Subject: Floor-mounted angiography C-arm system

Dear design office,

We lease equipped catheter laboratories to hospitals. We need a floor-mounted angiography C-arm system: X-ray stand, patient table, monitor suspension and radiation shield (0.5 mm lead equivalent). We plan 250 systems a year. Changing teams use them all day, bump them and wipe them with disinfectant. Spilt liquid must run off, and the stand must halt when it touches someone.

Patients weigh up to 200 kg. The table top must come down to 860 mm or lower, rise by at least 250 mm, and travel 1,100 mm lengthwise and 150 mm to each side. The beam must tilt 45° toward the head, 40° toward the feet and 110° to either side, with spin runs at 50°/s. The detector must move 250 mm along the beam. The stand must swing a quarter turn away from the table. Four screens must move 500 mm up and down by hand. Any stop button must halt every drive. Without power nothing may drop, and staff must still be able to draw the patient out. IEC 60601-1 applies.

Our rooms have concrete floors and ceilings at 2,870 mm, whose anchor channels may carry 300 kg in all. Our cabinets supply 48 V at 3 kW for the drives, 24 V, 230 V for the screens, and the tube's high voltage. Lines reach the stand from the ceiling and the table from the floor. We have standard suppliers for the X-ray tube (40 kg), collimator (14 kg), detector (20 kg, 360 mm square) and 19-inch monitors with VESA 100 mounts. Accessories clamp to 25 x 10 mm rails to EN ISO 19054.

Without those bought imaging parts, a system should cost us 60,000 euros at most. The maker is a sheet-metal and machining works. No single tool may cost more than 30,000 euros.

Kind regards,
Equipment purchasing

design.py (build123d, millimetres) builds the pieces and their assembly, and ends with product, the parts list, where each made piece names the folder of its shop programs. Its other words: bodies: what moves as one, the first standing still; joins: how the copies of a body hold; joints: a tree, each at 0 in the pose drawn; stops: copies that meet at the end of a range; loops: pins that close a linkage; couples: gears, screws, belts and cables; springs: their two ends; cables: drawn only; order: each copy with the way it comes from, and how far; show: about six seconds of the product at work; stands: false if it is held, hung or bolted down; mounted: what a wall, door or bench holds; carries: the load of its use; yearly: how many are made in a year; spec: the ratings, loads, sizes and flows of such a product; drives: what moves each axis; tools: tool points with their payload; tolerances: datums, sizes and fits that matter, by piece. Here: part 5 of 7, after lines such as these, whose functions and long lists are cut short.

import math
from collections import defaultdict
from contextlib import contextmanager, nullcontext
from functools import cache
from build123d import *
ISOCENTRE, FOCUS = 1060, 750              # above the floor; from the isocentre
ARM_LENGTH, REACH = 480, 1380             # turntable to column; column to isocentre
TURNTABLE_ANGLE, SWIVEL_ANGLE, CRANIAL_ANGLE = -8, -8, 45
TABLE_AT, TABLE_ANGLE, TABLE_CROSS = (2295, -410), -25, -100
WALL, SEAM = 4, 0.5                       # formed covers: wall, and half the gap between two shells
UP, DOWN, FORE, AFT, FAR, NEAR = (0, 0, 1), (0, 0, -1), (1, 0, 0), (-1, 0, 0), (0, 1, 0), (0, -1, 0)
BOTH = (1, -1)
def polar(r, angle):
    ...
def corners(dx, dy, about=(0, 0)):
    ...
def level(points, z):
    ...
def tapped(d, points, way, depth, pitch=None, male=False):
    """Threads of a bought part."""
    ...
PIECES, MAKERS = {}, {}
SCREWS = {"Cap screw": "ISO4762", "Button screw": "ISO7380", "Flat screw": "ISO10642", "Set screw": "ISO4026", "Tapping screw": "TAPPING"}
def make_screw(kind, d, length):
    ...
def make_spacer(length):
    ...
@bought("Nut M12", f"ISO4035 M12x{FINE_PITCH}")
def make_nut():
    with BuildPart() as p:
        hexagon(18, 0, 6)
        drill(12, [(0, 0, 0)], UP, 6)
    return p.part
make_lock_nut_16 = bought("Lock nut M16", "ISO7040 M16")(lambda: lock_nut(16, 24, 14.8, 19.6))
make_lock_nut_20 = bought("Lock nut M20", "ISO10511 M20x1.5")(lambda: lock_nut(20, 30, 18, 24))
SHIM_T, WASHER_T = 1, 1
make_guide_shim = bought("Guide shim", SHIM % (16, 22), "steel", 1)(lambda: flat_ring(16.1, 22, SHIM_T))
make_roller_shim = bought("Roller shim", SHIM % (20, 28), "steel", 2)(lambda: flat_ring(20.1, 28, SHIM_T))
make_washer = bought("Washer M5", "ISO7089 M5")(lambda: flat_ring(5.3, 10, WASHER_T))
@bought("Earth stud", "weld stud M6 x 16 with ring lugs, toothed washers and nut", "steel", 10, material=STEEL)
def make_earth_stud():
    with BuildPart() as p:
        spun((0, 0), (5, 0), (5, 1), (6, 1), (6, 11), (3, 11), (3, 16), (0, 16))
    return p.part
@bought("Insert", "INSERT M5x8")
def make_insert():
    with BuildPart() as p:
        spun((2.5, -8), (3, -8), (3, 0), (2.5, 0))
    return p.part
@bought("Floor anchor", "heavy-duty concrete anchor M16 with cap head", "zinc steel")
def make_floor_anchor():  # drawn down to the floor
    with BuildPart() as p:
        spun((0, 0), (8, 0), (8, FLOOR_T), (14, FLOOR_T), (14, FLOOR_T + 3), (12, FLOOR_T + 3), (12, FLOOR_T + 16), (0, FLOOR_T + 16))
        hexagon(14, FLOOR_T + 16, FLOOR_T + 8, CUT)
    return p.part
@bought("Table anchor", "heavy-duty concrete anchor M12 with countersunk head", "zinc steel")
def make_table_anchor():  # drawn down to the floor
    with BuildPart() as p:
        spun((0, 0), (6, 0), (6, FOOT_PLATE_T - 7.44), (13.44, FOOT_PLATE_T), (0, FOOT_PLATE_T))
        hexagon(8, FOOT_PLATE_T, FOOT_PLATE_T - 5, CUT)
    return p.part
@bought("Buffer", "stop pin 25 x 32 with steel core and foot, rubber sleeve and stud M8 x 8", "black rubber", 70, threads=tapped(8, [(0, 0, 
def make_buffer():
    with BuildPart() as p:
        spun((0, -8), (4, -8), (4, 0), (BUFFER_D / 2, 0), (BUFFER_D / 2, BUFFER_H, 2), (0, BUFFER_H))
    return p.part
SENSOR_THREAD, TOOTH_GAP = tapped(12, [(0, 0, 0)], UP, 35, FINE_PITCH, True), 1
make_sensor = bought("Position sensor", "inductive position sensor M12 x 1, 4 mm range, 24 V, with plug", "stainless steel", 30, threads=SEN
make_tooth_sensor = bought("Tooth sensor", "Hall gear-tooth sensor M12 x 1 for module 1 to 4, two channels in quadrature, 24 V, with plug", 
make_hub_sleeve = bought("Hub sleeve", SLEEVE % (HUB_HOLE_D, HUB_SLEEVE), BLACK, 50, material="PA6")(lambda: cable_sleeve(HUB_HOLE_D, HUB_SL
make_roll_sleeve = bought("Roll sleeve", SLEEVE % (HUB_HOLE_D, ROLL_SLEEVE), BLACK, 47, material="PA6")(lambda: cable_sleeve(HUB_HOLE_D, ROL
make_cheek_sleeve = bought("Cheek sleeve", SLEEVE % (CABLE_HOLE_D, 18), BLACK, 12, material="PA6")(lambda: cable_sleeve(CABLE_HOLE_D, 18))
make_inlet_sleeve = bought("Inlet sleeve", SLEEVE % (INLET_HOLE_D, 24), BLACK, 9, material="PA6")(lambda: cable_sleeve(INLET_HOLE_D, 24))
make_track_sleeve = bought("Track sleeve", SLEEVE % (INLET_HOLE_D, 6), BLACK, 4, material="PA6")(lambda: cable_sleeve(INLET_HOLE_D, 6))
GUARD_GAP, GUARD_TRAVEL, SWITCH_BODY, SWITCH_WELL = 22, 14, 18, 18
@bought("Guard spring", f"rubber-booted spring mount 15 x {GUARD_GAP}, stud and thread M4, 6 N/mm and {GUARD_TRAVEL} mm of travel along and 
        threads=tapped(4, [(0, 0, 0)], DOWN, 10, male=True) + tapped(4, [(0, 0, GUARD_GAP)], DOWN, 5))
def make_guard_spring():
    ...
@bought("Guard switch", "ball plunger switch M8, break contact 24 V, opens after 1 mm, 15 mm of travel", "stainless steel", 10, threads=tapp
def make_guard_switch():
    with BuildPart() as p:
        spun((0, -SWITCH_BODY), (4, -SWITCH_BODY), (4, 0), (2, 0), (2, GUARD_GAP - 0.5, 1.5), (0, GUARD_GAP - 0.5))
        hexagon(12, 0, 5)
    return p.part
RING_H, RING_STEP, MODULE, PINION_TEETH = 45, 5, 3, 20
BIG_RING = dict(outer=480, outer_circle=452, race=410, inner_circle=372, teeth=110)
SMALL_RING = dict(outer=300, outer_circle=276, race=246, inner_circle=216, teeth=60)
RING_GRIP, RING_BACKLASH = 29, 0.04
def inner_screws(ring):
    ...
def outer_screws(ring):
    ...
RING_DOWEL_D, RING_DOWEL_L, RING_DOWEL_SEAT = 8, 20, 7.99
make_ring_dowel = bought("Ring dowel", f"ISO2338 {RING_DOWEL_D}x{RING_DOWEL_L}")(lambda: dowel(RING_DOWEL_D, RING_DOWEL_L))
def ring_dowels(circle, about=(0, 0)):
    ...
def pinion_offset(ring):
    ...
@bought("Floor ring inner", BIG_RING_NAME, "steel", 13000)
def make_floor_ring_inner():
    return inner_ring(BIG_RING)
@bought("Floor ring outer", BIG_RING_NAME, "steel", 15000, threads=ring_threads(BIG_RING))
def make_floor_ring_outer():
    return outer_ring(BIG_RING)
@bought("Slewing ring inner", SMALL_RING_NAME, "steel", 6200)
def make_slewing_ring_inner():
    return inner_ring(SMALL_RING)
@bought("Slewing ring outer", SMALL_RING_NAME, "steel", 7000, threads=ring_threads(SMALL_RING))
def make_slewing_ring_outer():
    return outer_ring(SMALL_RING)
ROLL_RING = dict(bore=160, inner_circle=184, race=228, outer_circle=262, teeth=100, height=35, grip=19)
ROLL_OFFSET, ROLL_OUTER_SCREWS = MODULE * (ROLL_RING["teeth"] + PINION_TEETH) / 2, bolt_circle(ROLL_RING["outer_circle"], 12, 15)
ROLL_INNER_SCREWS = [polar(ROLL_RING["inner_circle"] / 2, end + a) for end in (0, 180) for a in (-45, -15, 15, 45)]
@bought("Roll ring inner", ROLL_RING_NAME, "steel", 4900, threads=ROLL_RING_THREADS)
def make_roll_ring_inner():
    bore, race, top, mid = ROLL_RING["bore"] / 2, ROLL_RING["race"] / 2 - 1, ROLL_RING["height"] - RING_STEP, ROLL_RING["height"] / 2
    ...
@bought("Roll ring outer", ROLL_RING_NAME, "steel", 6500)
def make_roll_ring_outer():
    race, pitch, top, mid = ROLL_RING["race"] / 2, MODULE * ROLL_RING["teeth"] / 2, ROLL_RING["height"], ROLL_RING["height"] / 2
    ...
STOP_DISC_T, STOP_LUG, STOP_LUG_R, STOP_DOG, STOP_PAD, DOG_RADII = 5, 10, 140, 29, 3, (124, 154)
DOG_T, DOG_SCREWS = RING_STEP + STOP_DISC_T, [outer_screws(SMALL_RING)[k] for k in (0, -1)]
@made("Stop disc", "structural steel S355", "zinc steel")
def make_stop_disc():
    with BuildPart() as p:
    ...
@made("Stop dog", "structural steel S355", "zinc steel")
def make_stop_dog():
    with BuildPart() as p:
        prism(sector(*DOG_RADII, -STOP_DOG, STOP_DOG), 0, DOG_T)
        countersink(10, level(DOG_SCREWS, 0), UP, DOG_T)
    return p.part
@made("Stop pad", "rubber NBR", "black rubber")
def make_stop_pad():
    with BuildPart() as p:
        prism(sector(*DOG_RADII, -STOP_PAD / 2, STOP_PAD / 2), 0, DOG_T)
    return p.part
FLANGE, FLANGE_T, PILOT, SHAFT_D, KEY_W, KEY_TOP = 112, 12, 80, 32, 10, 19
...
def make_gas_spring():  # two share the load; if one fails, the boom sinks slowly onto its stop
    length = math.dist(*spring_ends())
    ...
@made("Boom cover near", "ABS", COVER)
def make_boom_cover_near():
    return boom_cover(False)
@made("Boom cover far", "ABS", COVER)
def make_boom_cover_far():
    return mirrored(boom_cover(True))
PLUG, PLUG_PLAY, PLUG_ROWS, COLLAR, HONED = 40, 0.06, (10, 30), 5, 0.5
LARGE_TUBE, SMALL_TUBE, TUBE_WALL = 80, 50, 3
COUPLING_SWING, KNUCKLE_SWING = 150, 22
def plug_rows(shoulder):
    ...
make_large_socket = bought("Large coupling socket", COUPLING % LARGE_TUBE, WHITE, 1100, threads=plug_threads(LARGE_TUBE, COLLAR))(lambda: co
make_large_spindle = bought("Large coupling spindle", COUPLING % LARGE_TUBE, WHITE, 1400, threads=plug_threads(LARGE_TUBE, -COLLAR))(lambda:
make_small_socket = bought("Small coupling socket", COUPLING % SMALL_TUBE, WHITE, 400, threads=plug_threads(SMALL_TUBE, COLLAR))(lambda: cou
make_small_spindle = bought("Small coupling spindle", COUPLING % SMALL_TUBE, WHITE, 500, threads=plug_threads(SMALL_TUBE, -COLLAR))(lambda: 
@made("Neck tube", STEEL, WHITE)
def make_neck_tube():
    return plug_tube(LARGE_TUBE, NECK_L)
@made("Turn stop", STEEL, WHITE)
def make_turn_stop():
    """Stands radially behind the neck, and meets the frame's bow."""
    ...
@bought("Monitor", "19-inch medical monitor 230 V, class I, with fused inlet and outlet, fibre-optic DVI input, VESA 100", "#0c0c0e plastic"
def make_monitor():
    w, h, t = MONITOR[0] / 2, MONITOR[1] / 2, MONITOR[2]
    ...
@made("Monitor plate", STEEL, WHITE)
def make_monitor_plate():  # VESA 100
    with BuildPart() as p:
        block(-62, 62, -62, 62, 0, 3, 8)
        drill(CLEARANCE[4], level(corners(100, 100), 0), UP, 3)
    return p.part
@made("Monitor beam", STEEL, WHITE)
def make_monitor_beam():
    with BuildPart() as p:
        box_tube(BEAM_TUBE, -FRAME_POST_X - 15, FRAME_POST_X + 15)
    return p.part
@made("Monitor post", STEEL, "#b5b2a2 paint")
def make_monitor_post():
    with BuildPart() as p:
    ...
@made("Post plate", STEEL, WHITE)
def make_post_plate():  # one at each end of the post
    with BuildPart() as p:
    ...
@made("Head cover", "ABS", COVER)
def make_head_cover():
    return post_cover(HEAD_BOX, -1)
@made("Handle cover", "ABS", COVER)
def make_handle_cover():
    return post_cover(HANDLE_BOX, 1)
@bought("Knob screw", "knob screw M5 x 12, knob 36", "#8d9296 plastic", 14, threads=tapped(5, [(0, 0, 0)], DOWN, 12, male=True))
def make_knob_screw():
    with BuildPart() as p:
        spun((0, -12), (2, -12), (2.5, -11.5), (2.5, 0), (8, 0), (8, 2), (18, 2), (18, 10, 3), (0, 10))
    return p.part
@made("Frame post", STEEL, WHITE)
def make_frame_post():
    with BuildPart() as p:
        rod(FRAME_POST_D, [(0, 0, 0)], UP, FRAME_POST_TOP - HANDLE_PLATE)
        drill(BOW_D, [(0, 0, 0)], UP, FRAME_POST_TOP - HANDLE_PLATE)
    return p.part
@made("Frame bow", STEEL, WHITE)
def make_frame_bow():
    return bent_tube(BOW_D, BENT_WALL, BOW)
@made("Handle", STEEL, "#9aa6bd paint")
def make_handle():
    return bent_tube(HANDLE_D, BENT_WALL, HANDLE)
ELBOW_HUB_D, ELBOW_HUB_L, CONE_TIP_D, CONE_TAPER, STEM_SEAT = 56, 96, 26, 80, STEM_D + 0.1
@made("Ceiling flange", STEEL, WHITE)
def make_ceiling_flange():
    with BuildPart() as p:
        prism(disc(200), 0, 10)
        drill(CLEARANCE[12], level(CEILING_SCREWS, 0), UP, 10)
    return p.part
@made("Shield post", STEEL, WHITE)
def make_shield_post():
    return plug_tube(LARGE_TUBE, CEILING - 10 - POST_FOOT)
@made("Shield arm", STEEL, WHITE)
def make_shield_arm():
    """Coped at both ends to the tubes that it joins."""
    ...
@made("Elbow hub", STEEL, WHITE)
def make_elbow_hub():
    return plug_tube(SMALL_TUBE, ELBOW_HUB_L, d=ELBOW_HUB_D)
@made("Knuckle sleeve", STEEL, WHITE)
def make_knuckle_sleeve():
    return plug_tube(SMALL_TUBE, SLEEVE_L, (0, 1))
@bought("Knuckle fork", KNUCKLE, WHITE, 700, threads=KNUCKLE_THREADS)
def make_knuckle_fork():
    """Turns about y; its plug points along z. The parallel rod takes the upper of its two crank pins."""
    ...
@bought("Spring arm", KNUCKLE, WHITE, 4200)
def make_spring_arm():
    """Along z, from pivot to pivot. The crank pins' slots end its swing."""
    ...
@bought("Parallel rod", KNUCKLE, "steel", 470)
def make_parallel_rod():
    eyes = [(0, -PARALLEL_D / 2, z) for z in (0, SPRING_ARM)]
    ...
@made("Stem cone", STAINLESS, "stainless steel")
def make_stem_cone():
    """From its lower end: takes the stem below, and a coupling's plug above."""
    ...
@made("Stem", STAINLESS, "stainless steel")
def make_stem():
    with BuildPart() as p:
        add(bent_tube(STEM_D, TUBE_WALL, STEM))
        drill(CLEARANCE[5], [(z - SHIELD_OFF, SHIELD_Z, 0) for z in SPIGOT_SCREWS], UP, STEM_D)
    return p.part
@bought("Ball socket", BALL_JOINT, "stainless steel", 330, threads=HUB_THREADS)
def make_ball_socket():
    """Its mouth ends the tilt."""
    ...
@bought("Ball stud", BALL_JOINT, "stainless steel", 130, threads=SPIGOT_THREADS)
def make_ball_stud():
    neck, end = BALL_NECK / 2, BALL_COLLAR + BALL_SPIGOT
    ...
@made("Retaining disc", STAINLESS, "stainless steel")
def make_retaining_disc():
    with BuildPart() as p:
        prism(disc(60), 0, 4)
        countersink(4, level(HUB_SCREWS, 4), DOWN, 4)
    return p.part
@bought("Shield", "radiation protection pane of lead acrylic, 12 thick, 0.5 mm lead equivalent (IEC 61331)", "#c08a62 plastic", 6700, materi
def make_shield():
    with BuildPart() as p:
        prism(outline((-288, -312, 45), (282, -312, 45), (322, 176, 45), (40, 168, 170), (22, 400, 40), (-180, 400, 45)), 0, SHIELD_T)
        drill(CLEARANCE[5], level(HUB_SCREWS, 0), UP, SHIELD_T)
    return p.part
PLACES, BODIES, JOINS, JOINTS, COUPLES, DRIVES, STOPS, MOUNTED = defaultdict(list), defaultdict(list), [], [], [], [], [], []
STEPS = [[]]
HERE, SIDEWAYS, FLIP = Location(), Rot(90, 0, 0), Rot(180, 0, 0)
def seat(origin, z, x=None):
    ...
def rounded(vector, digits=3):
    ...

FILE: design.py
class Link:
    """One body, seen from one frame."""

    def __init__(self, body, frame):
        self.body, self.frame = body, frame

    def at(self, frame=HERE, body=None):
        return Link(body or self.body, self.frame * frame)

    def point(self, p=(0, 0, 0)):
        return rounded((self.frame * Pos(*p)).position)

    def way(self, v):
        return rounded(((self.frame * Pos(*v)).position - self.frame.position).normalized(), 7)

    def spot(self, x, y, z, way=None):
        """A station on a cable's way."""
        return [self.body, rounded(self.point((x, y, z)), 1)] + ([rounded(self.way(way))] if way else [])

    def spots(self, *points):
        return [self.spot(*p) for p in points]

    def place(self, name, *places):
        copies = []
        for place in places or [HERE]:
            PLACES[name].append(self.frame * (Pos(*place) if isinstance(place, tuple) else place))
            copies.append(f"{name}-{len(PLACES[name])}")
        BODIES[self.body] += copies
        return copies

    def step(self, copies, way=UP, travel=300, path=None, **words):
        if path:
            words["path"] = [rounded(Vector(self.point(move)) - Vector(self.point())) for move in path]
        elif "in_place" not in words:
            words.update({"from": self.way(way), "travel": travel})
        STEPS[-1].append({"put": copies, **words})
        return copies

    def put(self, name, *places, unit=(), **how):
        """Places the copies and notes their step; unit: the other part of a bought unit, which comes with them."""
        return self.step(self.place(name, *places) + list(unit), **how)

    def screws(self, kind, d, length, points, way, *beyond):
        """All but the covers' screws go in with medium thread lock. beyond: the moves out from among the pieces, once a screw is clear of its hole."""
        size = f"{'M' * (kind != 'Tapping screw')}{d}x{length}"
        name, back = f"{kind} {size}", tuple(-Vector(way))
        PIECES[name], MAKERS[name] = {"bought": f"{SCREWS[kind]} {size}"}, lambda: make_screw(kind, d, length)
        return self.put(name, *[seat(p, back) for p in points], way=back, travel=length + 5, path=beyond and [tuple(Vector(back) * (length + 5)), *beyond])

    def spacers(self, length, points, way):
        name = f"Spacer M5x{length}"
        PIECES[name] = {"bought": f"hex spacer M5 x {length}, male and female", "finish": "zinc steel", "threads": tapped(5, [(0, 0, 0)], DOWN, 6, male=True) + tapped(5, [(0, 0, length)], DOWN, 11)}
        MAKERS[name] = lambda: make_spacer(length)
        return self.put(name, *[seat(p, way) for p in points], way=way, travel=12)

    def cover_screws(self, points, way):
        return self.screws("Button screw", 5, 12, points, way)

    @contextmanager
    def group(self, name, **how):
        STEPS.append([])
        yield
        steps = STEPS.pop()
        STEPS[-1].append({"group": name, "steps": steps})
        self.step(["@" + name], **how)

    def joint(self, name, kind, on, axis, limits=None, at=(0, 0, 0), **words):
        JOINTS.append({"name": name, "type": kind, "on": on.body, "moves": self.body, "at": self.point(at), "axis": self.way(axis), **({"range": list(limits)} if limits else {}), **words})


def join(how, first, *others):
    JOINS.extend([first, other, how] for other in others)


def drive(joint, by, rated, peak, speed):
    DRIVES.append({"joint": joint, "by": by, "rated": rated, "peak": peak, "speed": speed, "brake": True})


def stops(joint, *ends):
    STOPS.extend({"joint": joint, "at": at, "between": [a, b]} for at, a, b in ends)


def press_dowels(link, circle, seat_copy):
    """link's z = 0 is the ring's seat, with the ring above."""
    join("press", seat_copy, *link.put("Ring dowel", *level(ring_dowels(circle), -RING_DOWEL_L / 2), travel=20))


def slewing_ring(name, inner, outer, seat_copy=None, dogs=()):
    """inner, outer: links whose frames lie on the inner ring's seat. dogs: where the end stops stand on the outer ring."""
    ring, under = BIG_RING if name == "Floor ring" else SMALL_RING, STOP_DISC_T * bool(dogs)
    if seat_copy:
        press_dowels(inner.at(Pos(0, 0, -under)), ring["inner_circle"], seat_copy)
    if dogs:
        inner.put("Stop disc", (0, 0, -under), travel=30)
    with inner.group(f"{inner.body} ring", travel=80) if dogs else nullcontext():
        copies = inner.put(f"{name} inner", unit=outer.place(f"{name} outer"), travel=80)
        for angle in dogs:
            dog = outer.at(Rot(0, 0, angle) * Pos(0, 0, -under))
            join("glue", *dog.put("Stop dog", way=DOWN, travel=20), *dog.put("Stop pad", *[Rot(0, 0, side * (STOP_DOG + STOP_PAD / 2)) for side in BOTH], way=DOWN, travel=20))
            dog.screws("Flat screw", 10, 20, level(DOG_SCREWS, 0), UP)
    inner.screws("Cap screw", 10, 45 + under if name == "Slewing ring" else 40, level(inner_screws(ring), RING_GRIP), DOWN)
    return copies[0]


def pinion_drive(joint, plate, case, shaft, ring, ring_copy, ring_turned=0, beyond=(), **how):
    """A gearmotor with its pinion, screwed to a plate whose frame has z = 0 on the slewing ring."""
    ratio, outside = ring["teeth"] / PINION_TEETH, ring is ROLL_RING
    motor = plate.at(Pos(-ROLL_OFFSET, 0, SEAT_T) * Rot(0, 0, 180) if outside else Pos(-pinion_offset(ring), 0, SEAT_T))
    rotor = motor.at(Rot(0, 0, ring_turned * ratio), f"{joint} pinion")
    with motor.group(f"{joint} drive", **how):
        copies = motor.put(case, unit=rotor.place(shaft))
        pinion = rotor.put("Pinion", (0, 0, PINION_FOOT), way=DOWN, travel=60)[0]
        if not outside:  # the roll's pinion is shut in between its shoulder and the bridge
            rotor.put("Pinion disc", (0, 0, PINION_FOOT), way=DOWN, travel=20)
            rotor.screws("Flat screw", CENTRE_SCREW, 20, [(0, 0, PINION_FOOT - PINION_DISC_T)], UP)
    join("glue", pinion, copies[1])  # anaerobic retaining compound fills the play of seat and key, so that the drive reverses without lash
    motor.screws("Cap screw", 8, 30, level(flange_screws(), FLANGE_T), DOWN, *beyond)
    rotor.joint(rotor.body, "hinge", plate, UP)
    COUPLES.append({"follows": rotor.body, "drive": joint, "ratio": ratio if outside else -ratio, "between": [pinion, ring_copy]})
    return motor, copies


def fitting(link, name, place, wall, **how):
    """A hose fitting, or a panel control, with its nut behind the wall."""
    on = link.at(place)
    on.put(name, travel=30)
    nut = {"Hose elbow": "Hose locknut", "Hose socket": "Hose locknut", "Long socket": "Hose locknut", "Small elbow": "Small locknut", "Lead gland": "Small locknut"}.get(name, "Nut M12")
    on.put(nut, (0, 0, -wall - 6), way=DOWN, travel=16, **how)
    return on


def channel_of(link, web, x, cheek, half, t):
    """A web welded between two cheeks."""
    back = link.put(web, seat((x, 0, 0), FORE, DOWN))[0]
    cheeks = [link.put(cheek, (0, 0, half if side > 0 else -half - t), way=(0, 0, side), travel=50)[0] for side in BOTH]
    join("weld", back, *cheeks)
    return cheeks


def sensor(link, at, face, name="Position sensor", **how):
    """Screwed in to its gap, and locked by a nut on the plate's face."""
    link.put(name, at, **how)
    link.put("Nut M12", (*at[:2], face), **how)
    return link.at(Pos(*at))


def hose_clip(link, travel=60):
    link.put("Hose clip", travel=travel)
    link.screws("Button screw", 5, 12, [(0, CLIP_SCREW, 4)], DOWN)
    return link


def earth_stud(link, place, plate):
    on = link.at(place)
    join("weld", plate, *on.put("Earth stud", travel=20))
    return on


def distributor(link, *beyond, **how):
    link.put("Distributor", **how)
    link.screws("Button screw", 5, 12, level(DISTRIBUTOR_SCREWS, 4), DOWN, *beyond)
    return link


def stud_rollers(link, name, points, wall):
    """link's z runs from the rollers' side through the wall."""
    if shim := {"Track roller": "Roller shim", "Guide roller": "Guide shim"}.get(name):
        link.put(shim, *level(points, -SHIM_T), way=DOWN, travel=10)
    copies = link.put(name, *level(points, 0), way=DOWN, travel=40)
    link.put("Lock nut M20" if name == "Track roller" else "Lock nut M16", *level(points, wall), travel=30)
    return copies


def guide_blocks(link, size, places, *beyond):
    for place in places:
        link.at(place).put(f"Guide block {25 if size is RAIL_25 else 15}", travel=20)
        link.at(place).screws("Cap screw", size["screw"], size["grip"] + 8, level(corners(*size["holes"]), size["grip"]), DOWN, *beyond)


def guide_rail(link, name, size, holes):
    link.put(name, way=DOWN, travel=30)
    link.screws("Cap screw", size["screw"], 20 if size is RAIL_25 else 16, [(x, 0, size["height"] - size["rail_grip"]) for x in holes], UP)


def amplifiers(link, places, name="Servo amplifier"):
    links = [link.at(place) for place in places]
    for one in links:
        one.put(name, travel=60)
        one.screws("Button screw", 5, 12, level(AMPLIFIER_SCREWS, 4), DOWN)
    return links


def circuit_board(link, name="Interface board", screws=BOARD_SCREWS, spacers=BOARD_SPACER):
    spacer, lift = spacers
    link.put(spacer, *level(screws, 0), travel=12)
    link.put(name, (0, 0, lift), travel=50)
    link.screws("Cap screw", 3, 6, level(screws, lift + BOARD_T), DOWN)
    return link.at(Pos(0, 0, lift + BOARD_T))


def side_covers(link, name, points, spacer, side, fittings=(), travel=260, seals=()):
    """Two shells that close from the sides, on spacers. fittings: (piece, place, heading) of the hose elbows, all on one shell."""
    links = []
    for way, which in ((1, "near"), (-1, "far")):
        link.spacers(spacer, level(points, way * (side - WALL - spacer)), (0, 0, way))
        if any(at[2] * way > 0 for _, at, _ in fittings):
            with link.group(f"{name} {which}".lower(), way=(0, 0, way), travel=travel):
                link.put(f"{name} {which}")
                links = [fitting(link, piece, seat(at, (0, 0, way), (*polar(1, heading), 0)), WALL) for piece, at, heading in fittings]
        elif seals and way > 0:
            with link.group(f"{name} {which}".lower(), way=(0, 0, way), travel=travel):
                join("glue", *link.put(f"{name} {which}"), *[link.put(seal, way=DOWN, travel=10)[0] for seal in seals])
        else:
            link.put(f"{name} {which}", way=(0, 0, way), travel=travel)
        link.cover_screws(level(points, way * side), (0, 0, -way))
    return links


def hose_anchor(link, name, points, spacer, side, fittings):
    """A plate on spacers on the far cheek. fittings: (piece, place, heading) of its elbows."""
    link.spacers(spacer, level(points, WALL + spacer - side), DOWN)
    with link.group(name.lower(), way=DOWN, travel=60):
        link.put(name, (0, 0, -side))
        elbows = [fitting(link, piece, seat((*at, -side), DOWN, (*polar(1, heading), 0)), WALL) for piece, at, heading in fittings]
    link.cover_screws(level(points, -side), UP)
    return elbows


def side_guards(link, sides):
    for at, out in sides:
        link.put("Guard switch", seat(at, out, UP), way=out, travel=30)


def collision_guard(link, cover, place, springs, switches):
    """link's z points from the unit's face toward the patient."""
    link.put("Guard spring", *level(springs, 0), travel=20)
    link.put("Guard switch", *level(switches, 0), travel=30)
    link.put(cover, place, travel=250)
    link.screws("Button screw", 4, 8, level(springs, GUARD_GAP + WALL), DOWN)
    return link


def plug_screws(link, shoulder, tube):
    for side in BOTH:
        link.screws("Button screw", 6, 16 if tube == ELBOW_HUB_D else 10, [(0, side * tube / 2, z) for z in plug_rows(shoulder)], (0, -side, 0))


def coupling(joint, size, upper, lower, tube=None, turned_by=0, swing=COUPLING_SWING, stop=None, **words):
    """upper, lower: links whose frames lie at the collar's middle. stop: two copies that meet before the coupling's own stops."""
    tube = tube or (LARGE_TUBE if size == "Large" else SMALL_TUBE)
    pair = upper.put(f"{size} coupling socket", unit=lower.place(f"{size} coupling spindle"), way=DOWN, travel=60)
    plug_screws(upper, COLLAR, tube)
    limits = (-swing - turned_by, swing - turned_by)
    lower.joint(joint, "hinge", upper, UP, limits, holds_by=pair, **words)
    stops(joint, *[(at, *(stop or pair)) for at in limits])


# The units share the room, and the controller keeps them apart; "after" names a pose in which a joint has its whole range free.
SHIELD_PARKED = {"shield swing": 60, "shield elbow": -60, "shield lift": -20}
C_UPRIGHT = {"orbit": -CRANIAL_ANGLE, **SHIELD_PARKED}
room = Link("frame", HERE)
BODIES["frame"] = []

# ---- stand: base
turntable = room.at(Rot(0, 0, TURNTABLE_ANGLE), "turntable")
floor = turntable.at(body="frame")
column = turntable.at(Pos(*ARM_COLUMN) * Rot(0, 0, SWIVEL_ANGLE), "column")
MOUNTED += floor.put("Floor plate") + floor.put("Floor anchor", *level(ANCHORS, 0), travel=60)
floor_ring = slewing_ring("Floor ring", floor.at(Pos(0, 0, FLOOR_T)), turntable.at(Pos(0, 0, FLOOR_T)), MOUNTED[0])
floor.put("Buffer", *level(TURNTABLE_STOPS, FLOOR_T), travel=30)
with turntable.group("offset arm"):
    offset_arm = turntable.put("Offset arm")[0]
    press_dowels(turntable.at(Pos(0, 0, ARM_FOOT) * FLIP), BIG_RING["outer_circle"], offset_arm)
    turntable.put("Buffer", Pos(-TURNTABLE_STOP_R, 0, ARM_FOOT + PAD) * FLIP, way=DOWN, travel=30)
turntable.screws("Cap screw", 10, 45, level(outer_screws(BIG_RING), ARM_SEAT), DOWN)
# Turntable, swivel and roll end their ranges by the absolute encoders, which the tooth sensors check; padded hard stops stand a few degrees further on.
turntable.joint("turntable", "hinge", room, UP, TURNTABLE_RANGE)
turntable_motor, parts = pinion_drive("turntable", turntable.at(Pos(0, 0, ARM_FOOT)), "Turntable gearmotor", "Turntable shaft", BIG_RING, floor_ring)
drive("turntable", parts, 900, 2000, 10)
turntable_sensor = sensor(turntable, (*A1_SENSOR, ARM_FOOT - RING_STEP + TOOTH_GAP), ARM_SEAT, "Tooth sensor", travel=200)
turntable.spacers(TURNTABLE_SPACER, level(TURNTABLE_SCREWS, ARM_SEAT), UP)
turntable.put("Turntable cover")
turntable.cover_screws(level(TURNTABLE_SCREWS, TURNTABLE_TOP), DOWN)
for side in BOTH:
    turntable.spacers(FOOT_SPACER, [(x, side * ARM_HALF, z) for x, z in FOOT_SCREWS], (0, side, 0))
turntable.put("Foot cover", way=AFT, travel=350)
for side in BOTH:
    turntable.screws("Button screw", 5, 10, [(x, side * (FOOT_R + FOOT_T), z) for x, z in FOOT_SCREWS], (0, -side, 0))
turntable.spacers(ARM_COVER_SPACER, level(ARM_COVER_SCREWS, ARM_DECK + PAD), UP)
for angle in CAP_ANGLES:
    (point,), way = cap_screw(angle, CAP_SEAT)
    cap_seat = turntable.at(seat(point, -Vector(way)))
    cap_seat.put("Washer M5", travel=10)
    cap_seat.spacers(CAP_SPACER, [(0, 0, WASHER_T)], UP)

# ---- stand: column
swivel_ring = slewing_ring("Slewing ring", turntable.at(Pos(*ARM_COLUMN, SOLE - RING_H)), column.at(Pos(0, 0, SOLE - RING_H)), offset_arm, (135, 225))
sole, front, column_side = column.at(Pos(0, 0, SOLE)), column.at(seat((FRONT_X + SEAT_T, 0, ISOCENTRE), AFT, UP)), column.at(SIDEWAYS)
back = column.at(seat((BACK_X, 0, COLUMN_DISTRIBUTOR), FORE, FAR))
with column.group("column frame"):
    sole_plate = sole.put("Sole plate")[0]
    front_plate = front.put("Front plate", way=FORE)[0]
    sides = column_side.put("Side plate", (0, 0, SIDE_IN), (0, 0, -SIDE_OUT), way=FAR, travel=900)
    back_plate = back.put("Back plate", (0, 0, -TOP_T), way=DOWN)[0]
    top_plate = column.put("Top plate", (0, 0, FRAME_TOP))[0]
    column_earth = earth_stud(column, Pos(*COLUMN_EARTH, FRAME_TOP) * FLIP, top_plate)
    join("press", sole_plate, *sole.put("Hub sleeve", (*CABLE_HOLE, SEAT_T), path=[(0, 0, 70), (-300, 0, 0)]))
    join("press", front_plate, *front.put("Roll sleeve", (0, 0, SEAT_T), travel=350))
join("weld", sole_plate, front_plate, *sides)  # MAG fillet welds
for plate in sides:
    join("weld", plate, front_plate, back_plate, top_plate)
for x, y in outer_screws(SMALL_RING):
    sole.screws("Cap screw", 10, 45, [(x, y, SEAT_T)], DOWN, (0, math.copysign(300, y), 0))
column.joint("swivel", "hinge", turntable, UP, (-90 - SWIVEL_ANGLE, 90 - SWIVEL_ANGLE))
swivel_motor, parts = pinion_drive("swivel", sole, "Swivel gearmotor", "Swivel shaft", SMALL_RING, swivel_ring, -SWIVEL_ANGLE, [(0, 0, 270), (-400, 0, 0)], path=[(0, 0, 65), (-350, 0, 0)])
drive("swivel", parts, 500, 1200, 10)
swivel_sensor = sensor(sole, (*RING_SENSOR, TOOTH_GAP - RING_STEP), SEAT_T, "Tooth sensor", path=[(0, 0, 430), (-60, 0, 0), (0, -200, 0)])
distributor(back, (0, 0, 90), (300, 0, 0), path=[(0, 0, 85), (0, 40, 0), (250, 0, 0)])
roll_motor, parts = pinion_drive("roll", front, "Roll gearmotor", "Roll shaft", ROLL_RING, "Roll ring outer-1", travel=380)
drive("roll", parts, 650, 1600, 60)
bridge = front.at(FLIP * Pos(0, 0, SEAT_SUNK + BRIDGE_POST_L))
bridge.put("Bridge post", *level(BRIDGE_POSTS, -BRIDGE_POST_L), travel=40)
with bridge.group("pinion bridge", travel=40):
    pinion_bridge = bridge.put("Pinion bridge")[0]
    join("press", pinion_bridge, *bridge.put("Needle bearing", (-ROLL_OFFSET, 0, 0), travel=20))
    join("glue", pinion_bridge, *bridge.put("Roll pad", *[Rot(0, 0, 180 + side * (BRIDGE_ANGLE + STOP_PAD / 2)) for side in BOTH], travel=20))
bridge.screws("Button screw", 10, 65, level(BRIDGE_POSTS, NEEDLE_W), DOWN)

# ---- stand: carrier
carrier = column.at(Pos(REACH, 0, ISOCENTRE) * SIDEWAYS, "carrier")
hub, roll_seat = carrier.at(seat((ROLL_FACE, 0, 0), FORE, FAR)), front.at(FLIP)
toothed = roll_seat.at(body="carrier")
with carrier.group("carrier", way=FORE):
    join("press", *carrier.put("Carrier body"), *hub.put("Dowel pin", *level(ROLL_DOWELS, 0.5 - ROLL_DISC_T), way=DOWN, travel=30))
    with hub.group("roll flange", way=DOWN, travel=80):
        join("press", *hub.put("Roll flange"), *hub.put("Roll sleeve", (0, 0, ROLL_FLANGE_T), travel=70))
    roll_disc = hub.put("Roll disc", (0, 0, -ROLL_DISC_T), way=DOWN, travel=30)[0]
    hub.screws("Flat screw", 12, 80, level(ROLL_SCREWS, -ROLL_DISC_T), UP)
    press_dowels(toothed.at(Pos(0, 0, ROLL_RING["height"]) * FLIP), ROLL_RING["outer_circle"], roll_disc)
    roll_ring = toothed.put("Roll ring outer", unit=roll_seat.place("Roll ring inner"), way=DOWN, travel=40)[0]
    toothed.screws("Cap screw", 10, 30, level(ROLL_OUTER_SCREWS, ROLL_RING["height"] - ROLL_RING["grip"]), UP)
front.screws("Cap screw", 10, 45, level(ROLL_INNER_SCREWS, SEAT_T), DOWN)
carrier.joint("roll", "hinge", column, FORE, (-130, 130))
roll_sensor = sensor(front, (*ROLL_SENSOR, TOOTH_GAP - RING_STEP), SEAT_T, "Tooth sensor", travel=60)
on_sides = [Pos(*at, side * SIDE_OUT) * Rot(0, 90 - 90 * side, 180 * (k % 2)) for side in BOTH for k, at in enumerate(COLUMN_AMPLIFIERS)]
stand_amplifiers = dict(zip(("turntable", "roll", "detector lift", "swivel", "orbit"), amplifiers(column_side, on_sides[:5])))
stand_board = circuit_board(column_side.at(Pos(*COLUMN_BOARD, -SIDE_OUT) * Rot(0, 180, 0)))
column_stop = fitting(column, "Column stop button", Pos(*COLUMN_STOP, FRAME_TOP + TOP_T), TOP_T, path=[(0, 0, -16), (-300, 0, 0)])
with column.group("inlet", way=AFT, travel=100):
    column.put("Inlet plate", seat((BACK_X - TOP_T, 0, 0), FORE, FAR))
    column_socket = fitting(column, "Hose socket", seat((BACK_X - TOP_T, 0, COLUMN_HOSE), AFT, UP), TOP_T)
column.screws("Cap screw", 5, 20, [(BACK_X - TOP_T, *at) for at in INLET_SCREWS], FORE)
turntable.put("Arm cover", way=FORE, travel=700)
turntable.cover_screws(level(ARM_COVER_SCREWS, ARM_COVER_TOP), DOWN)
turntable.put("Arm cap", way=AFT, travel=350)
for angle in CAP_ANGLES:
    turntable.cover_screws(*cap_screw(angle))
side_covers(column_side, "Column shell", SHELL_SCREWS, SHELL_SPACER, COLUMN_SIDE, seals=COLUMN_SEALS)

orbital = carrier.at(Rot(0, 0, DRIVE_ANGLE) * Pos(DRIVE_R, 0, 0))
pulleys = orbital.at(body="orbital pulleys")
with orbital.group("orbital drive", way=AFT):
    orbital_motor = orbital.put("Orbital gearmotor", unit=pulleys.place("Orbital shaft"))
    drive_pulleys = [pulleys.put("Drive pulley", (0, 0, side * BELT_Z), way=(0, 0, side), travel=30)[0] for side in BOTH]
join("press", orbital_motor[1], *drive_pulleys)
orbital.screws("Flat screw", 8, 40, [(DRIVE_SEAT + DRIVE_GRIP - DRIVE_R, y, z) for y, z in DRIVE_SCREWS], AFT)
pulleys.joint("orbital pulleys", "hinge", carrier, UP)
orbit_sensors = []
for side in BOTH:
    with carrier.group("near cheek" if side > 0 else "far cheek", way=(0, 0, side), travel=100):
        carrier.put("Carrier cheek", (0, 0, CARRIER_HALF if side > 0 else -CARRIER_HALF - CHEEK_T))
        cheek = carrier.at(Pos(0, 0, side * CARRIER_HALF) * (HERE if side > 0 else FLIP))
        stud_rollers(cheek, "Guide roller", [(x, side * y) for x, y in ROLLERS], CHEEK_T)
        studs = [(x, side * y) for x, y in IDLER_STUDS]
        cheek.put("Belt idler", *[Pos(*at) * Rot(0, 0, side * heading) for at, heading in zip(studs, ECCENTRIC_HEADINGS)], way=DOWN, travel=40)
        cheek.put("Lock nut M16", *level(studs, CHEEK_T), travel=30)
        if side < 0:
            join("press", "Carrier cheek-2", *cheek.put("Cheek sleeve", (CARRIER_HOSE[0], -CARRIER_HOSE[1], CHEEK_T), travel=30))
        orbit_sensors.append(sensor(cheek, (C_SENSOR[0], side * C_SENSOR[1], C_HALF - CARRIER_HALF + SENSOR_GAP), CHEEK_T, travel=40))
    carrier.screws("Cap screw", 8, 30, level(CHEEK_SCREWS, side * (CARRIER_HALF + CHEEK_T)), (0, 0, -side))

# ---- stand: the C
c_arm = carrier.at(Rot(0, 0, CRANIAL_ANGLE), "C-arm")
beam = c_arm.at(Rot(-90, 0, 0))
fed = lambda angle: {"turn": {"at": c_arm.point(), "axis": c_arm.way(UP), "angle": angle}}
with c_arm.group("C", travel=400, **fed(62)):
    c_body = c_arm.put("C body")[0]
    for side in BOTH:
        join("glue", c_body, *c_arm.put("Track strip", (0, 0, TRACK_FLOOR if side > 0 else -TRACK_FLOOR - STRIP_T), way=(0, 0, side), travel=40))  # foam tape
        c_arm.screws("Flat screw", 6, 12, [(*C_FLAGS[side], side * C_HALF)], (0, 0, -side))
    for name in ("Inner race wire", "Outer race wire"):
        join("glue", c_body, *c_arm.put(name, *[(0, 0, side * WIRE_Z) for side in BOTH], **fed(155)))
c_arm.joint("orbit", "hinge", carrier, UP, (-CAUDAL - CRANIAL_ANGLE, CRANIAL - CRANIAL_ANGLE), after={"table lift": 110, **SHIELD_PARKED})
for side in BOTH:
    for face in track_guard_seats(side * (CARRIER_HALF + CHEEK_T / 2), side):
        track_guard = carrier.at(face.location)
        track_guard.put("Track guard", way=FAR, travel=50)
        track_guard.screws("Flat screw", 6, 20, level(TRACK_GUARD_SCREWS, TRACK_GUARD_T), DOWN)
    c_arm.put("Track buffer", *[seat((*at, side * TRACK_FLOOR), (0, 0, side)) for at in C_STOPS], way=(0, 0, side), travel=60)

cradle = c_arm.at(Rot(0, 0, C_TO - 270))
with cradle.group("cradle", way=FORE):
    channel_of(cradle, "Cradle back", 0, "Cradle cheek", TUBE_PADS, CRADLE_T)
    join("weld", "Cradle back-1", *cradle.put("Horn lug", (0, 0, -HORN_T / 2 - HORN_LUG_T), way=FORE, travel=100))
cradle.screws("Cap screw", 10, 30, [(CRADLE_T, -r, z) for r, z in C_PORTS], AFT)
c_arm.put("X-ray tube", way=FORE, travel=400)
c_arm.put("Tube shim", (0, 0, TUBE_SEAT), (0, 0, -TUBE_PADS), way=FAR, travel=120)
for side in BOTH:
    c_arm.screws("Cap screw", 8, 20, level(TUBE_SCREWS, side * (TUBE_PADS + CRADLE_T)), (0, 0, -side))
beam.put("Collimator", travel=250)
for x, _, y in COLLAR_SCREWS:
    beam.screws("Cap screw", 6, 20, [(60 * x, 60 * y, COLLAR_Y)], (-x, -y, 0))
with c_arm.group("horn", path=[(0, -60, 0), (0, 0, 300)]):
    join("weld", *c_arm.put("Belt horn"), *c_arm.put("Horn rib", travel=100))
c_arm.screws("Cap screw", 8, 16, level(HORN_SCREWS, HORN_T / 2), DOWN)
end = c_arm.at(Rot(0, 0, C_FROM) * SIDEWAYS)
join("press", c_body, *end.put("End dowel", *level(END_DOWELS, -END_DOWEL_L / 2), travel=20))
lift_drive = beam.at(Pos(0, 0, DRIVE_PLATE_TOP))
screw, rotor = lift_drive.at(Pos(SCREW_X, 0, 0), "ball screw"), lift_drive.at(Pos(MOTOR_X, 0, 0), "lift rotor")
slide, detector = c_arm.at(body="detector"), beam.at(body="detector")
nut = detector.at(Pos(SCREW_X, 0, 0))

with end.group("lift", travel=100):
    cheeks = channel_of(c_arm, "Lift web", BRACKET_X - BRACKET_T, "Lift cheek", C_HALF, BRACKET_T)
    join("weld", beam.put("Drive plate", (0, 0, DRIVE_PLATE), way=AFT)[0], *cheeks)
    join("weld", *end.put("End block", way=DOWN, travel=60), *cheeks)
    lift_earth = earth_stud(c_arm, seat((*LIFT_EARTH, C_HALF), DOWN, FAR), cheeks[0])
    with screw.group("ball screw", path=[(0, 0, 30), (0, 0, 400)]):
        ball_screw, ball_nut, support = screw.put("Ball screw", unit=nut.place("Ball nut", (0, 0, NUT_Y)) + lift_drive.place("Screw support", (SCREW_X, 0, 0)))
        with nut.group("nut arm", path=[(0, 0, -35), (60, 0, 0)]):
            join("weld", *nut.put("Nut arm", (0, 0, NUT_ARM_Y)), *nut.put("Nut foot", seat((SLIDE_X - SCREW_X - NUT_FOOT_T, 0, NUT_ARM_Y + NUT_ARM_T / 2), FORE, UP), way=FORE, travel=30))
        nut.screws("Cap screw", 4, 25, level(NUT_SCREWS, NUT_Y + NUT_H), DOWN)
    lift_drive.screws("Cap screw", 6, 16, [(SCREW_X + x, y, 10) for x, y in SUPPORT_SCREWS], DOWN, (-200, 0, 0))
    lift_motor = lift_drive.put("Lift motor", (MOTOR_X, 0, 0), unit=rotor.place("Lift rotor"), path=[(0, 0, 32), (-150, 0, 0)])
    under_motor = [(MOTOR_X + x, y, DRIVE_PLATE - WASHER_T) for x, y in LIFT_MOTOR_SCREWS]
    beam.put("Washer M5", *under_motor, way=DOWN, travel=10)
    beam.screws("Cap screw", 5, 20, under_motor, UP)
    lift_pulleys = [link.put(name, (0, 0, PULLEY_Z), way=DOWN, travel=30)[0] for link, name in ((screw, "Screw pulley"), (rotor, "Motor pulley"))]
    for link in (screw, rotor):
        link.put("End washer", (0, 0, PULLEY_Z - PULLEY_HALF - END_WASHER_T), way=DOWN, travel=10)
        link.screws("Button screw", 3, 8, [(0, 0, PULLEY_Z - PULLEY_HALF - END_WASHER_T)], UP)
    screw_brake = beam.at(Pos(SCREW_X, 0, BRACKET_TO))
    with screw_brake.group("screw brake", travel=40):
        screw_brake.put("Screw brake", unit=screw_brake.at(body=screw.body).place("Screw brake disc"))
        screw_brake.put("Brake plate", travel=20)
        screw_brake.screws("Button screw", 4, 12, level(BRAKE_SCREWS, BRAKE_PLATE_T), DOWN)
    screw_brake.screws("Button screw", 5, 16, level(BRAKE_PLATE_SCREWS, BRAKE_PLATE_T), DOWN)
    lift_belt = lift_drive.put("Lift belt", (0, 0, PULLEY_Z), in_place="wound")[0]
    guide_blocks(c_arm, RAIL_15, [seat((BRACKET_X, y, side * LIFT_RAILS), FORE, FAR) for y in LIFT_BLOCKS for side in BOTH])
    lift_sensor = sensor(c_arm, (*LIFT_SENSOR, LIFT_SENSOR_TIP), C_HALF + BRACKET_T, travel=50)
for r, z in C_PORTS[2:]:
    end.screws("Cap screw", 10, 45, [(r, z, END_T)], DOWN, (0, -math.copysign(8, z), 0), (300, 0, 0))
end.screws("Cap screw", 10, 45, level(C_PORTS[:2], END_T), DOWN, (0, 0, 350))

anchors = [c_arm.at(place) for place in BELT_ANCHORS]
for anchor in anchors:
    anchor.put("Belt anchor", travel=30)
orbital_belts, belt_loops = zip(*[c_arm.put("Orbital belt", (0, 0, side * BELT_Z), unit=carrier.place("Belt loop", (0, 0, side * BELT_Z)), in_place="wound") for side in BOTH])
for anchor in anchors:
    clamp = anchor.at(Pos(0, 0, CLAMP_SEAT))
    clamp.put("Clamp washer", *[(x, 0, -CLAMP_WASHER) for x in CLAMP_SCREWS], travel=30)
    clamp.put("Belt clamp", travel=30)
    clamp.screws("Flat screw", 6, 20, [(x, 0, CLAMP_T) for x in CLAMP_SCREWS], DOWN)
COUPLES.append({"follows": "orbital pulleys", "drive": "orbit", "between": [drive_pulleys[0], orbital_belts[0]], "belt": belt_loops[0]})
drive("orbit", orbital_motor, 1900, 4000, 18)
carrier_elbow, = hose_anchor(carrier, "Carrier hose plate", CARRIER_PLATE_SCREWS, CARRIER_SPACER, CARRIER_SIDE, [("Hose elbow", CARRIER_HOSE, 275)])
side_covers(carrier, "Carrier cover", CARRIER_SCREWS, CARRIER_SPACER, CARRIER_SIDE)
join("press", "Carrier cover near-1", *carrier.put("Cover cap", (*CARRIER_CAP, CARRIER_SIDE), travel=10))
side_covers(c_arm, "Tube cover", TUBE_COVER_SCREWS, TUBE_SPACER, TUBE_BULGE, seals=TUBE_SEALS)
anchors[1].put("Belt cap", travel=40)
anchors[1].screws("Flat screw", 4, 10, level(BELT_CAP_SCREWS, CLAMP_SEAT + CLAMP_T + WALL), DOWN)
side_guards(beam, COLLIMATOR_SIDES)
collimator_face = collision_guard(beam.at(Pos(0, 0, COLLIMATOR_FACE)), "Collimator cover", (0, 0, -COLLIMATOR_FACE), COLLIMATOR_SCREWS, COLLIMATOR_SWITCHES)

with slide.group("slide", path=[(0, -340, 0), (0, 0, 400)]):
    cheeks = channel_of(slide, "Slide web", SLIDE_X, "Slide cheek", SLIDE_HALF - SLIDE_T, SLIDE_T)
    join("weld", detector.put("Slide foot", (0, 0, DETECTOR_NECK), way=DOWN)[0], *cheeks)
    for side in BOTH:
        guide_rail(slide.at(seat((BRACKET_X, SLIDE_RAIL_Y, side * LIFT_RAILS), FORE, FAR)), "Slide rail", RAIL_15, SLIDE_RAIL_HOLES)
slide.screws("Cap screw", 8, 16, [(SLIDE_X + SLIDE_T, NUT_ARM_Y + NUT_ARM_T / 2 + y, 0) for y in NUT_FOOT_SCREWS], AFT)
head = detector.at(body="detector head")
with detector.group("detector", way=DOWN, travel=100):
    turn_drive = detector.put("Detector actuator", unit=head.place("Detector flange"))
    head.put("Detector plate", (0, 0, PANEL_BACK), way=DOWN, travel=20)
    head.screws("Flat screw", 6, 16, level(TURN_SCREWS, PANEL_BACK), UP)
    flat_detector = head.put("Flat detector", way=DOWN, travel=60)[0]
    head.screws("Cap screw", 8, 20, level(PLATE_SCREWS, TURN_FLANGE), DOWN)
    side_guards(head, DETECTOR_SIDES)
    head.put("Guard spring", *level(DETECTOR_SCREWS, HOUSING_SEAT), travel=20)
    detector_back = head.at(Pos(0, 0, HOUSING_SEAT))
    detector_back.put("Guard switch", *level(BACK_SWITCHES, 0), travel=30)
    head.put("Detector housing", (0, 0, DETECTOR_SEAM), travel=150)
    head.screws("Flat screw", 4, 8, level(DETECTOR_SCREWS, DETECTOR_BACK), DOWN)
    detector_face = collision_guard(head.at(Pos(0, 0, PANEL_FRONT) * FLIP), "Detector guard", (0, 0, PANEL_FRONT - DETECTOR_SEAM), GUARD_SCREWS, GUARD_SWITCHES)
detector.screws("Cap screw", 8, 20, level(NECK_SCREWS, SLIDE_FROM), DOWN)
lift_elbow, lift_small_elbow = hose_anchor(c_arm, "Lift hose plate", LIFT_PLATE_SCREWS, LIFT_SPACER, LIFT_SIDE, [("Hose elbow", LIFT_HOSE, 190), ("Small elbow", LIFT_SMALL_HOSE, 235)])
side_covers(c_arm, "Lift cover", LIFT_COVER_SCREWS, LIFT_SPACER, LIFT_SIDE)
slide_elbow, = side_covers(slide, "Slide cover", SLIDE_COVER_SCREWS, SLIDE_SPACER, SLIDE_SIDE, [("Small elbow", (*SLIDE_HOSE, -SLIDE_SIDE), 170)])
slide.joint("detector lift", "slide", c_arm, FAR, (-LIFT_DOWN, LIFT_UP), (BRACKET_X, sum(LIFT_BLOCKS) / 2, 0))
screw.joint("ball screw", "hinge", c_arm, UP)
rotor.joint("lift rotor", "hinge", c_arm, UP)
COUPLES.append({"follows": "ball screw", "drive": "detector lift", "ratio": -360 / SCREW_LEAD, "between": [ball_screw, ball_nut], "unit": True})
COUPLES.append({"follows": "lift rotor", "drive": "ball screw", "between": lift_pulleys[::-1], "belt": lift_belt})
stops("detector lift", (-LIFT_DOWN, ball_nut, support), (LIFT_UP, ball_nut, ball_screw))
drive("detector lift", lift_motor, 1500, 3500, 90)
head.joint("detector turn", "hinge", detector, UP, (-90, 90), (0, 0, TURN_FLANGE))
drive("detector turn", turn_drive, 11, 28, 30)

# ---- table: pedestal
foot = room.at(Pos(*TABLE_AT))
pedestal = foot.at(Rot(0, 0, TABLE_ANGLE), "pedestal")
mast = pedestal.at(body="mast")
cross = pedestal.at(Pos(0, TABLE_CROSS, 0), "cross frame")
top = cross.at(body="table top")
MOUNTED += foot.put("Foot plate") + foot.put("Table anchor", *level(TABLE_ANCHORS, 0), travel=60) + room.put("Outlet plate", Pos(2960, -390, 0))
foot.put("Table inlet", (0, 0, FOOT_PLATE_T), travel=40)
foot.screws("Flat screw", 4, 12, level(FLOOR_INLET_SCREWS, FOOT_PLATE_T + FLOOR_INLET_T), DOWN)
swing_buffers = foot.put("Buffer", *level(SWING_STOPS, FOOT_PLATE_T), travel=30)
table_ring = slewing_ring("Slewing ring", foot.at(Pos(0, 0, FOOT_PLATE_T)), pedestal.at(Pos(0, 0, FOOT_PLATE_T)), "Foot plate-1")
base = pedestal.at(Pos(0, 0, BASE))
with pedestal.group("pedestal"):
    join("weld", base.put("Pedestal base")[0], *(posts := pedestal.put("Pedestal post", HERE, Rot(0, 0, 180))))
    for side, post in zip(BOTH, posts):
        join("weld", post, *pedestal.put("Panel bar", (0, side * (BASE_HALF - PANEL_BAR[0] / 2), PANEL_ROWS[1]), way=(0, side, 0), travel=30))
        for place in [seat((x, side * BLOCK_SEAT, z), (0, -side, 0), UP) for z in MAST_BLOCKS for x in MAST_RAILS]:
            pedestal.at(place).put("Mast block", travel=20)
            pedestal.at(place).screws("Cap screw", 8, 20, level(corners(*RAIL_25["holes"]), GROOVE - POST_T), UP)
    join("press", "Pedestal base-1", *base.put("Inlet sleeve", (*TABLE_INLET, SEAT_T), path=[(0, 0, 30), (300, 0, 0)]))
    base_buffer = base.put("Buffer", Pos(-SWING_STOP_R, 0, -SEAT_SUNK) * FLIP, way=DOWN, travel=30)[0]
    pedestal.put("Jack foot", *[Pos(0, y, BASE_TOP) * SIDEWAYS for _, y in JACK_SCREWS[:2]], way=FORE, travel=200)
    jack = pedestal.put("Table jack", unit=mast.place("Jack rod"), travel=550)
    base.screws("Flat screw", 8, 65, level(JACK_SCREWS, -SEAT_SUNK), UP)
    jack_clip = hose_clip(pedestal.at(seat(JACK_CLIP, AFT, DOWN)), 300)
base.screws("Cap screw", 10, 45, level(outer_screws(SMALL_RING), SEAT_T), DOWN)
pedestal.joint("table swivel", "hinge", room, UP, (-TABLE_SWING - TABLE_ANGLE, TABLE_SWING - TABLE_ANGLE), after={**C_UPRIGHT, "turntable": 100})
table_swivel = JOINTS[-1]
table_brake, table_swivel["holds_by"] = pinion_drive("table swivel", base, "Table brake", "Table brake shaft", SMALL_RING, table_ring, -TABLE_ANGLE, travel=650)
stops("table swivel", (TABLE_SWING - TABLE_ANGLE, base_buffer, swing_buffers[0]), (-TABLE_SWING - TABLE_ANGLE, base_buffer, swing_buffers[1]))
pedestal.put("Head panel", way=AFT, travel=150)
with pedestal.group("foot panel", way=FORE, travel=150):
    pedestal.put("Foot panel")
    pedestal_socket = fitting(pedestal, "Hose socket", seat((BASE_X[1] + PANEL_T, *PEDESTAL_HOSE), FORE), PANEL_T)
for side in BOTH:
    pedestal.put("Side panel", Pos(0, side * BASE_HALF + (side > 0) * PANEL_T, 0) * SIDEWAYS, way=(0, side, 0), travel=60)
    pedestal.screws("Button screw", 5, 10, [(x, side * (BASE_HALF + PANEL_T), z) for x in PANEL_SCREWS for z in PANEL_ROWS], (0, -side, 0))
with mast.group("mast", travel=500):
    mast_tube, lift_plate = mast.put("Mast") + mast.put("Lift plate", (0, 0, LIFT_PLATE))
    gussets = mast.put("Mast gusset", *[Pos(MAST[0] / 2, side * GUSSET_Y, LIFT_PLATE) * SIDEWAYS for side in BOTH], way=FORE)
    join("weld", mast_tube, lift_plate, *gussets)
    join("weld", lift_plate, *gussets)
    for place in [seat((x, side * BLOCK_SEAT, MAST_RAIL_Z), (0, -side, 0), UP) for x in MAST_RAILS for side in BOTH]:
        guide_rail(mast.at(place), "Mast rail", RAIL_25, MAST_RAIL_HOLES)
    mast.put("Bellows", way=DOWN, travel=500)
    mast.screws("Button screw", 5, 20, level(BELLOWS_SCREWS, LIFT_TOP), DOWN)
mast.screws("Flat screw", 12, 35, [(*JACK_AT, LIFT_TOP)], DOWN)
mast.joint("table lift", "slide", pedestal, UP, (-TABLE_DOWN, TABLE_UP), (0, 0, sum(MAST_BLOCKS) / 2), after=C_UPRIGHT)
stops("table lift", (-TABLE_DOWN, *jack), (TABLE_UP, *jack))
drive("table lift", jack, 8000, 12000, 40)


# ---- table: cross frame and top
def slide_drive(joint, at, heading, down):
    motor = cross.at(Pos(*at, FRAME_FLOOR) * Rot(0, 0, heading))
    shaft = motor.at(HERE if down else Pos(0, 0, 58) * FLIP, f"{joint} pinion")
    pair = motor.put("Slide gearmotor", unit=shaft.place("Cross shaft" if down else "Long shaft"), travel=150)
    motor.screws("Cap screw", 6, 20, level(SLIDE_MOTOR_SCREWS, -FRAME_T), UP)
    motor.at(body=shaft.body).joint(shaft.body, "hinge", cross, UP)
    drive(joint, pair, 330, 800, 150)
    return motor, shaft


def rack_pinion(joint, shaft, z, rack_copy):
    shaft_copy, = BODIES[shaft.body]
    pinion, = shaft.put("Rack pinion", (0, 0, z), way=DOWN, travel=50)
    join("press", pinion, shaft_copy)
    COUPLES.append({"follows": shaft.body, "drive": joint, "ratio": -360 / (math.pi * RACK_PINION_D), "between": [pinion, rack_copy], "unit": True})


guide_blocks(mast, RAIL_25, [seat((x, side * CROSS_BLOCKS, LIFT_TOP), UP, FAR) for x in CROSS_RAILS for side in BOTH])
cross_rack = mast.at(Pos(CROSS_RACK_X, 0, LIFT_TOP) * Rot(0, 0, 90))
cross_rack.put("Cross rack", travel=40)
cross_rack.screws("Cap screw", 6, 25, [(x, 0, RACK_GRIP) for x in CROSS_RACK_HOLES], DOWN)
near_buffer = mast.put("Buffer", (*cross_stops()[1], LIFT_TOP), travel=30)[0]
with cross.group("cross frame", way=FAR, travel=700):
    cross_frame = cross.put("Cross frame")[0]
    ribs = [cross.at(seat((RIB_FACES[0], 0, 0), AFT, NEAR)), cross.at(seat((RIB_FACES[1], 0, 0), FORE, FAR))]
    rib_copies = [rib.put("Frame rib", way=FAR, travel=150)[0] for rib in ribs]
    join("weld", cross_frame, *rib_copies, *cross.put("Frame end", seat((FRAME_END_X - FRAME_T, 0, 0), FORE, FAR)), *cross.put("Stop foot", seat((STOP_BAR_SCREWS[0][0], 0, 0), FORE, FAR)))
    table_earth = earth_stud(cross, Pos(*FRAME_EARTH, FRAME_FLOOR), cross_frame)
    join("press", rib_copies[1], *ribs[1].put("Cable bush", *level(RIB_HOLES, RIB_T), travel=10))
    for x in CROSS_RAILS:
        guide_rail(cross.at(seat((x, 0, LIFT_TOP), UP, FAR)), "Cross rail", RAIL_25, CROSS_RAIL_HOLES)
    frame_buffer = cross.put("Buffer", Pos(CROSS_STOP_X, 0, FRAME) * FLIP, way=DOWN, travel=30)[0]
    cross_motor, cross_shaft = slide_drive("cross travel", CROSS_DRIVE, 270, True)
    rack_pinion("cross travel", cross_shaft, PINION_BELOW, "Cross rack-1")
    long_motor, long_shaft = slide_drive("long travel", LONG_DRIVE, 90, False)
    for side in BOTH:
        runner = cross.at(Pos(0, side * RUNNER_Y, TRACK_Z) * (HERE if side > 0 else FLIP))
        runner.put("Runner shim", SIDEWAYS, way=FAR, travel=30)
        runner.put("Fixed runner", unit=runner.at(body=top.body).place("Moving runner"), way=FAR, travel=60)
        runner.screws("Cap screw", 10, 25, [(x, -RUNNER_SHIM_T - FRAME_T, 0) for x in RUNNER_SCREWS], FAR)
    table_amplifiers = amplifiers(cross, [Pos(*at, FRAME_FLOOR) for at in TABLE_AMPLIFIERS])
    release, = amplifiers(cross, [Pos(*TABLE_RELEASE, FRAME_FLOOR) * Rot(0, 0, 180)], "Release supply")
    table_distributor = distributor(cross.at(Pos(*TABLE_DISTRIBUTOR, FRAME_FLOOR)), travel=60)
    table_board = circuit_board(cross.at(Pos(*TABLE_BOARD, FRAME_FLOOR)))
    frame_socket = fitting(cross, "Long socket", Pos(*FRAME_HOSE, FRAME) * FLIP, FRAME_T)
    lead_gland = fitting(cross, "Lead gland", Pos(*LEAD_HOLE, FRAME) * FLIP, FRAME_T)
    cross.put("Rail post", *[Pos(LOWER_POST_X, side * RAIL_POST_Y, FRAME) * FLIP for side in BOTH], way=DOWN, travel=30)
    cross.screws("Cap screw", 8, 25, [(LOWER_POST_X, side * RAIL_POST_Y, FRAME_FLOOR) for side in BOTH], DOWN)
    on_lid = cross.at(Pos(0, 0, RIB_TOP + FRAME_LID_T))
    join("press", *cross.put("Frame lid", travel=100), *on_lid.put("Shaft seal", (*LONG_DRIVE, 0), travel=30))
    cross.screws("Flat screw", 4, 12, level(FRAME_LID_SCREWS, FRAME_HIGH + FRAME_LID_T), DOWN)
    rack_pinion("long travel", long_shaft, PINION_ABOVE, "Long rack-1")
    on_lid.put("Stop bar", travel=40)
    on_lid.screws("Flat screw", 8, 40, level(STOP_BAR_SCREWS, STOP_BAR_T), DOWN)
    long_buffers = [on_lid.put("Track buffer", seat((x, STOP_LANE, STOP_HIGH), way), way=way, travel=20)[0] for x, way in zip(STOP_BAR_X[::-1], (FORE, AFT))]
far_buffer = mast.put("Buffer", (*cross_stops()[0], LIFT_TOP), travel=200)[0]
cross_limits = (-CROSS_TRAVEL - TABLE_CROSS, CROSS_TRAVEL - TABLE_CROSS)
cross.joint("cross travel", "slide", mast, FAR, cross_limits, (100, -TABLE_CROSS, FRAME), after=C_UPRIGHT)
stops("cross travel", (cross_limits[0], frame_buffer, near_buffer), (cross_limits[1], frame_buffer, far_buffer))


def stop_block(at):
    under = top.at(Pos(*at, TRAY) * FLIP)
    copy = under.put("Stop block", travel=30)[0]
    under.screws("Flat screw", 5, 25, [(0, y, STOP_BLOCK) for y in STOP_SCREWS], DOWN)
    return copy


with top.group("table top", way=FORE, travel=2700):
    tray = top.put("Top tray")[0]
    top.put("Side profile", HERE, Pos(2 * TOP_MIDDLE, 0, 0) * Rot(0, 0, 180), way=DOWN, travel=100)
    top.screws("Flat screw", 6, 16, level(PROFILE_SCREWS, PROFILE_TOP + TRAY_T), DOWN)
    long_rack = top.at(Pos(0, LONG_RACK_Y, TRAY) * FLIP)
    long_rack.put("Long rack", travel=40)
    long_rack.screws("Cap screw", 6, 20, [(x, 0, RACK_GRIP) for x in LONG_RACK_HOLES], DOWN)
    head_stop = stop_block(LONG_STOPS[0])
    carbon_top = top.put("Table top", travel=100)[0]
    top.screws("Button screw", 8, 20, level(CARBON_SCREWS, TRAY), UP)
    top.put("Tray end", seat((TRAY_END_X, 0, 0), FORE, FAR), travel=100)
    top.screws("Button screw", 8, 25, level(TRAY_END_SCREWS, TRAY), UP)
    join("glue", tray, *top.put("Deck", travel=50))
    top.put("End post", *[(END_POST_X, side * RAIL_POST_Y, TABLE_TOP) for side in BOTH], way=FORE, travel=30)
    top.screws("Button screw", 5, 30, [(END_POST_X + RAIL_FLAT, side * RAIL_POST_Y, TABLE_TOP + z) for side in BOTH for z in END_POST_SCREWS], AFT)
for side in BOTH:
    top.screws("Flat screw", 8, 50, [(x, side * TOP_HALF, TRACK_Z) for x, y in PROFILE_SCREWS if y > 0], (0, -side, 0))
foot_stop = stop_block(LONG_STOPS[1])
top.joint("long travel", "slide", cross, FORE, (-LONG_HEAD, LONG_FOOT), (TOP_MIDDLE, 0, TRACK_Z), after=C_UPRIGHT)
stops("long travel", (-LONG_HEAD, head_stop, long_buffers[0]), (LONG_FOOT, foot_stop, long_buffers[1]))

for link, name, x, z in ((cross, "Lower rail", LOWER_POST_X, FRAME - RAIL_ON_POST), (top, "Upper rail", END_POST_X, TABLE_TOP + RAIL_ON_POST)):
    rail = link.at(seat((x + RAIL_FLAT, 0, z), FORE, FAR))
    rail.put(name, travel=40)
    rail.screws("Flat screw", 6, 25, [(side * RAIL_POST_Y, 0, ACCESSORY_RAIL[1]) for side in BOTH], DOWN)
for place in (HERE, Pos(sum(SHORT_RAIL), 0, 0) * Rot(0, 0, 180)):
    under = cross.at(Pos(0, 0, FRAME - RAIL_BLOCK_T) * place)
    under.put("Rail block", way=DOWN, travel=30)
    under.screws("Cap screw", 8, 25, level(RAIL_BLOCK_SCREWS, 0), UP)
    rail = under.at(seat((0, RAIL_BLOCK[1], RAIL_BLOCK_T / 2), FAR, FORE))
    rail.put("Short rail", travel=30)
    rail.screws("Flat screw", 6, 25, [(x, 0, ACCESSORY_RAIL[1]) for x in SHORT_RAIL_SCREWS], DOWN)
for side, name in ((1, "Skirt near"), (-1, "Skirt far")):
    skirt = cross.at(SIDEWAYS * Pos(0, 0, side * FRAME_HALF))
    skirt.spacers(SKIRT_SPACER, level(SKIRT_SCREWS, 0), (0, 0, side))
    skirt.put(name, way=(0, 0, side), travel=120)
    skirt.cover_screws(level(SKIRT_SCREWS, side * SKIRT_SIDE), (0, 0, -side))
    rail = top.at(seat((TOP_MIDDLE, side * TOP_HALF, SIDE_RAIL_Z), (0, side, 0), FORE))
    rail.put("Rail spacer", *[(x - TOP_MIDDLE, 0, 0) for x in SIDE_RAIL_SCREWS], travel=30)
    rail.put("Side rail", (0, 0, SIDE_RAIL_GAP), travel=30)
    rail.screws("Flat screw", 6, 40, [(x - TOP_MIDDLE, 0, SIDE_RAIL_GAP + ACCESSORY_RAIL[1]) for x in SIDE_RAIL_SCREWS], DOWN)
frame_end = cross.at(seat((FRAME_END_X, 0, 0), FORE, FAR))
frame_end.spacers(END_COVER_SPACER + END_COVER_RIM, level(END_COVER_SCREWS, 0), UP)
frame_end.put("End cover", (0, 0, END_COVER_RIM), travel=80)
frame_end.cover_screws(level(END_COVER_SCREWS, END_COVER_SPACER + WALL + END_COVER_RIM), DOWN)
join("glue", carbon_top, *top.put("Mattress tape", *[(0, side * (CARBON_HALF - 5 - TAPE_W / 2), 0) for side in BOTH], travel=20))
for x in STRAPS:
    join("tie", carbon_top, *top.put("Strap", (x, 0, 0), in_place="wound"))  # closed by hook and loop


@contextmanager
def on_side_rail(name, x, way, lever=False):
    link = top.at(Pos(x, -TOP_HALF - SIDE_RAIL_GAP, SIDE_RAIL_Z))
    with link.group(name.lower(), way=way, travel=abs(TOP_MIDDLE + way[0] * SIDE_RAIL / 2 - x) + 110):
        yield link
    if lever:
        link.put("Clamp lever", (*CLAMP_AT[:2], -ACCESSORY_RAIL[0] / 2), way=DOWN, travel=25)
    else:
        link.screws("Set screw", 5, 10, [(*CLAMP_AT[:2], -ACCESSORY_RAIL[0] / 2 - 10)], UP)
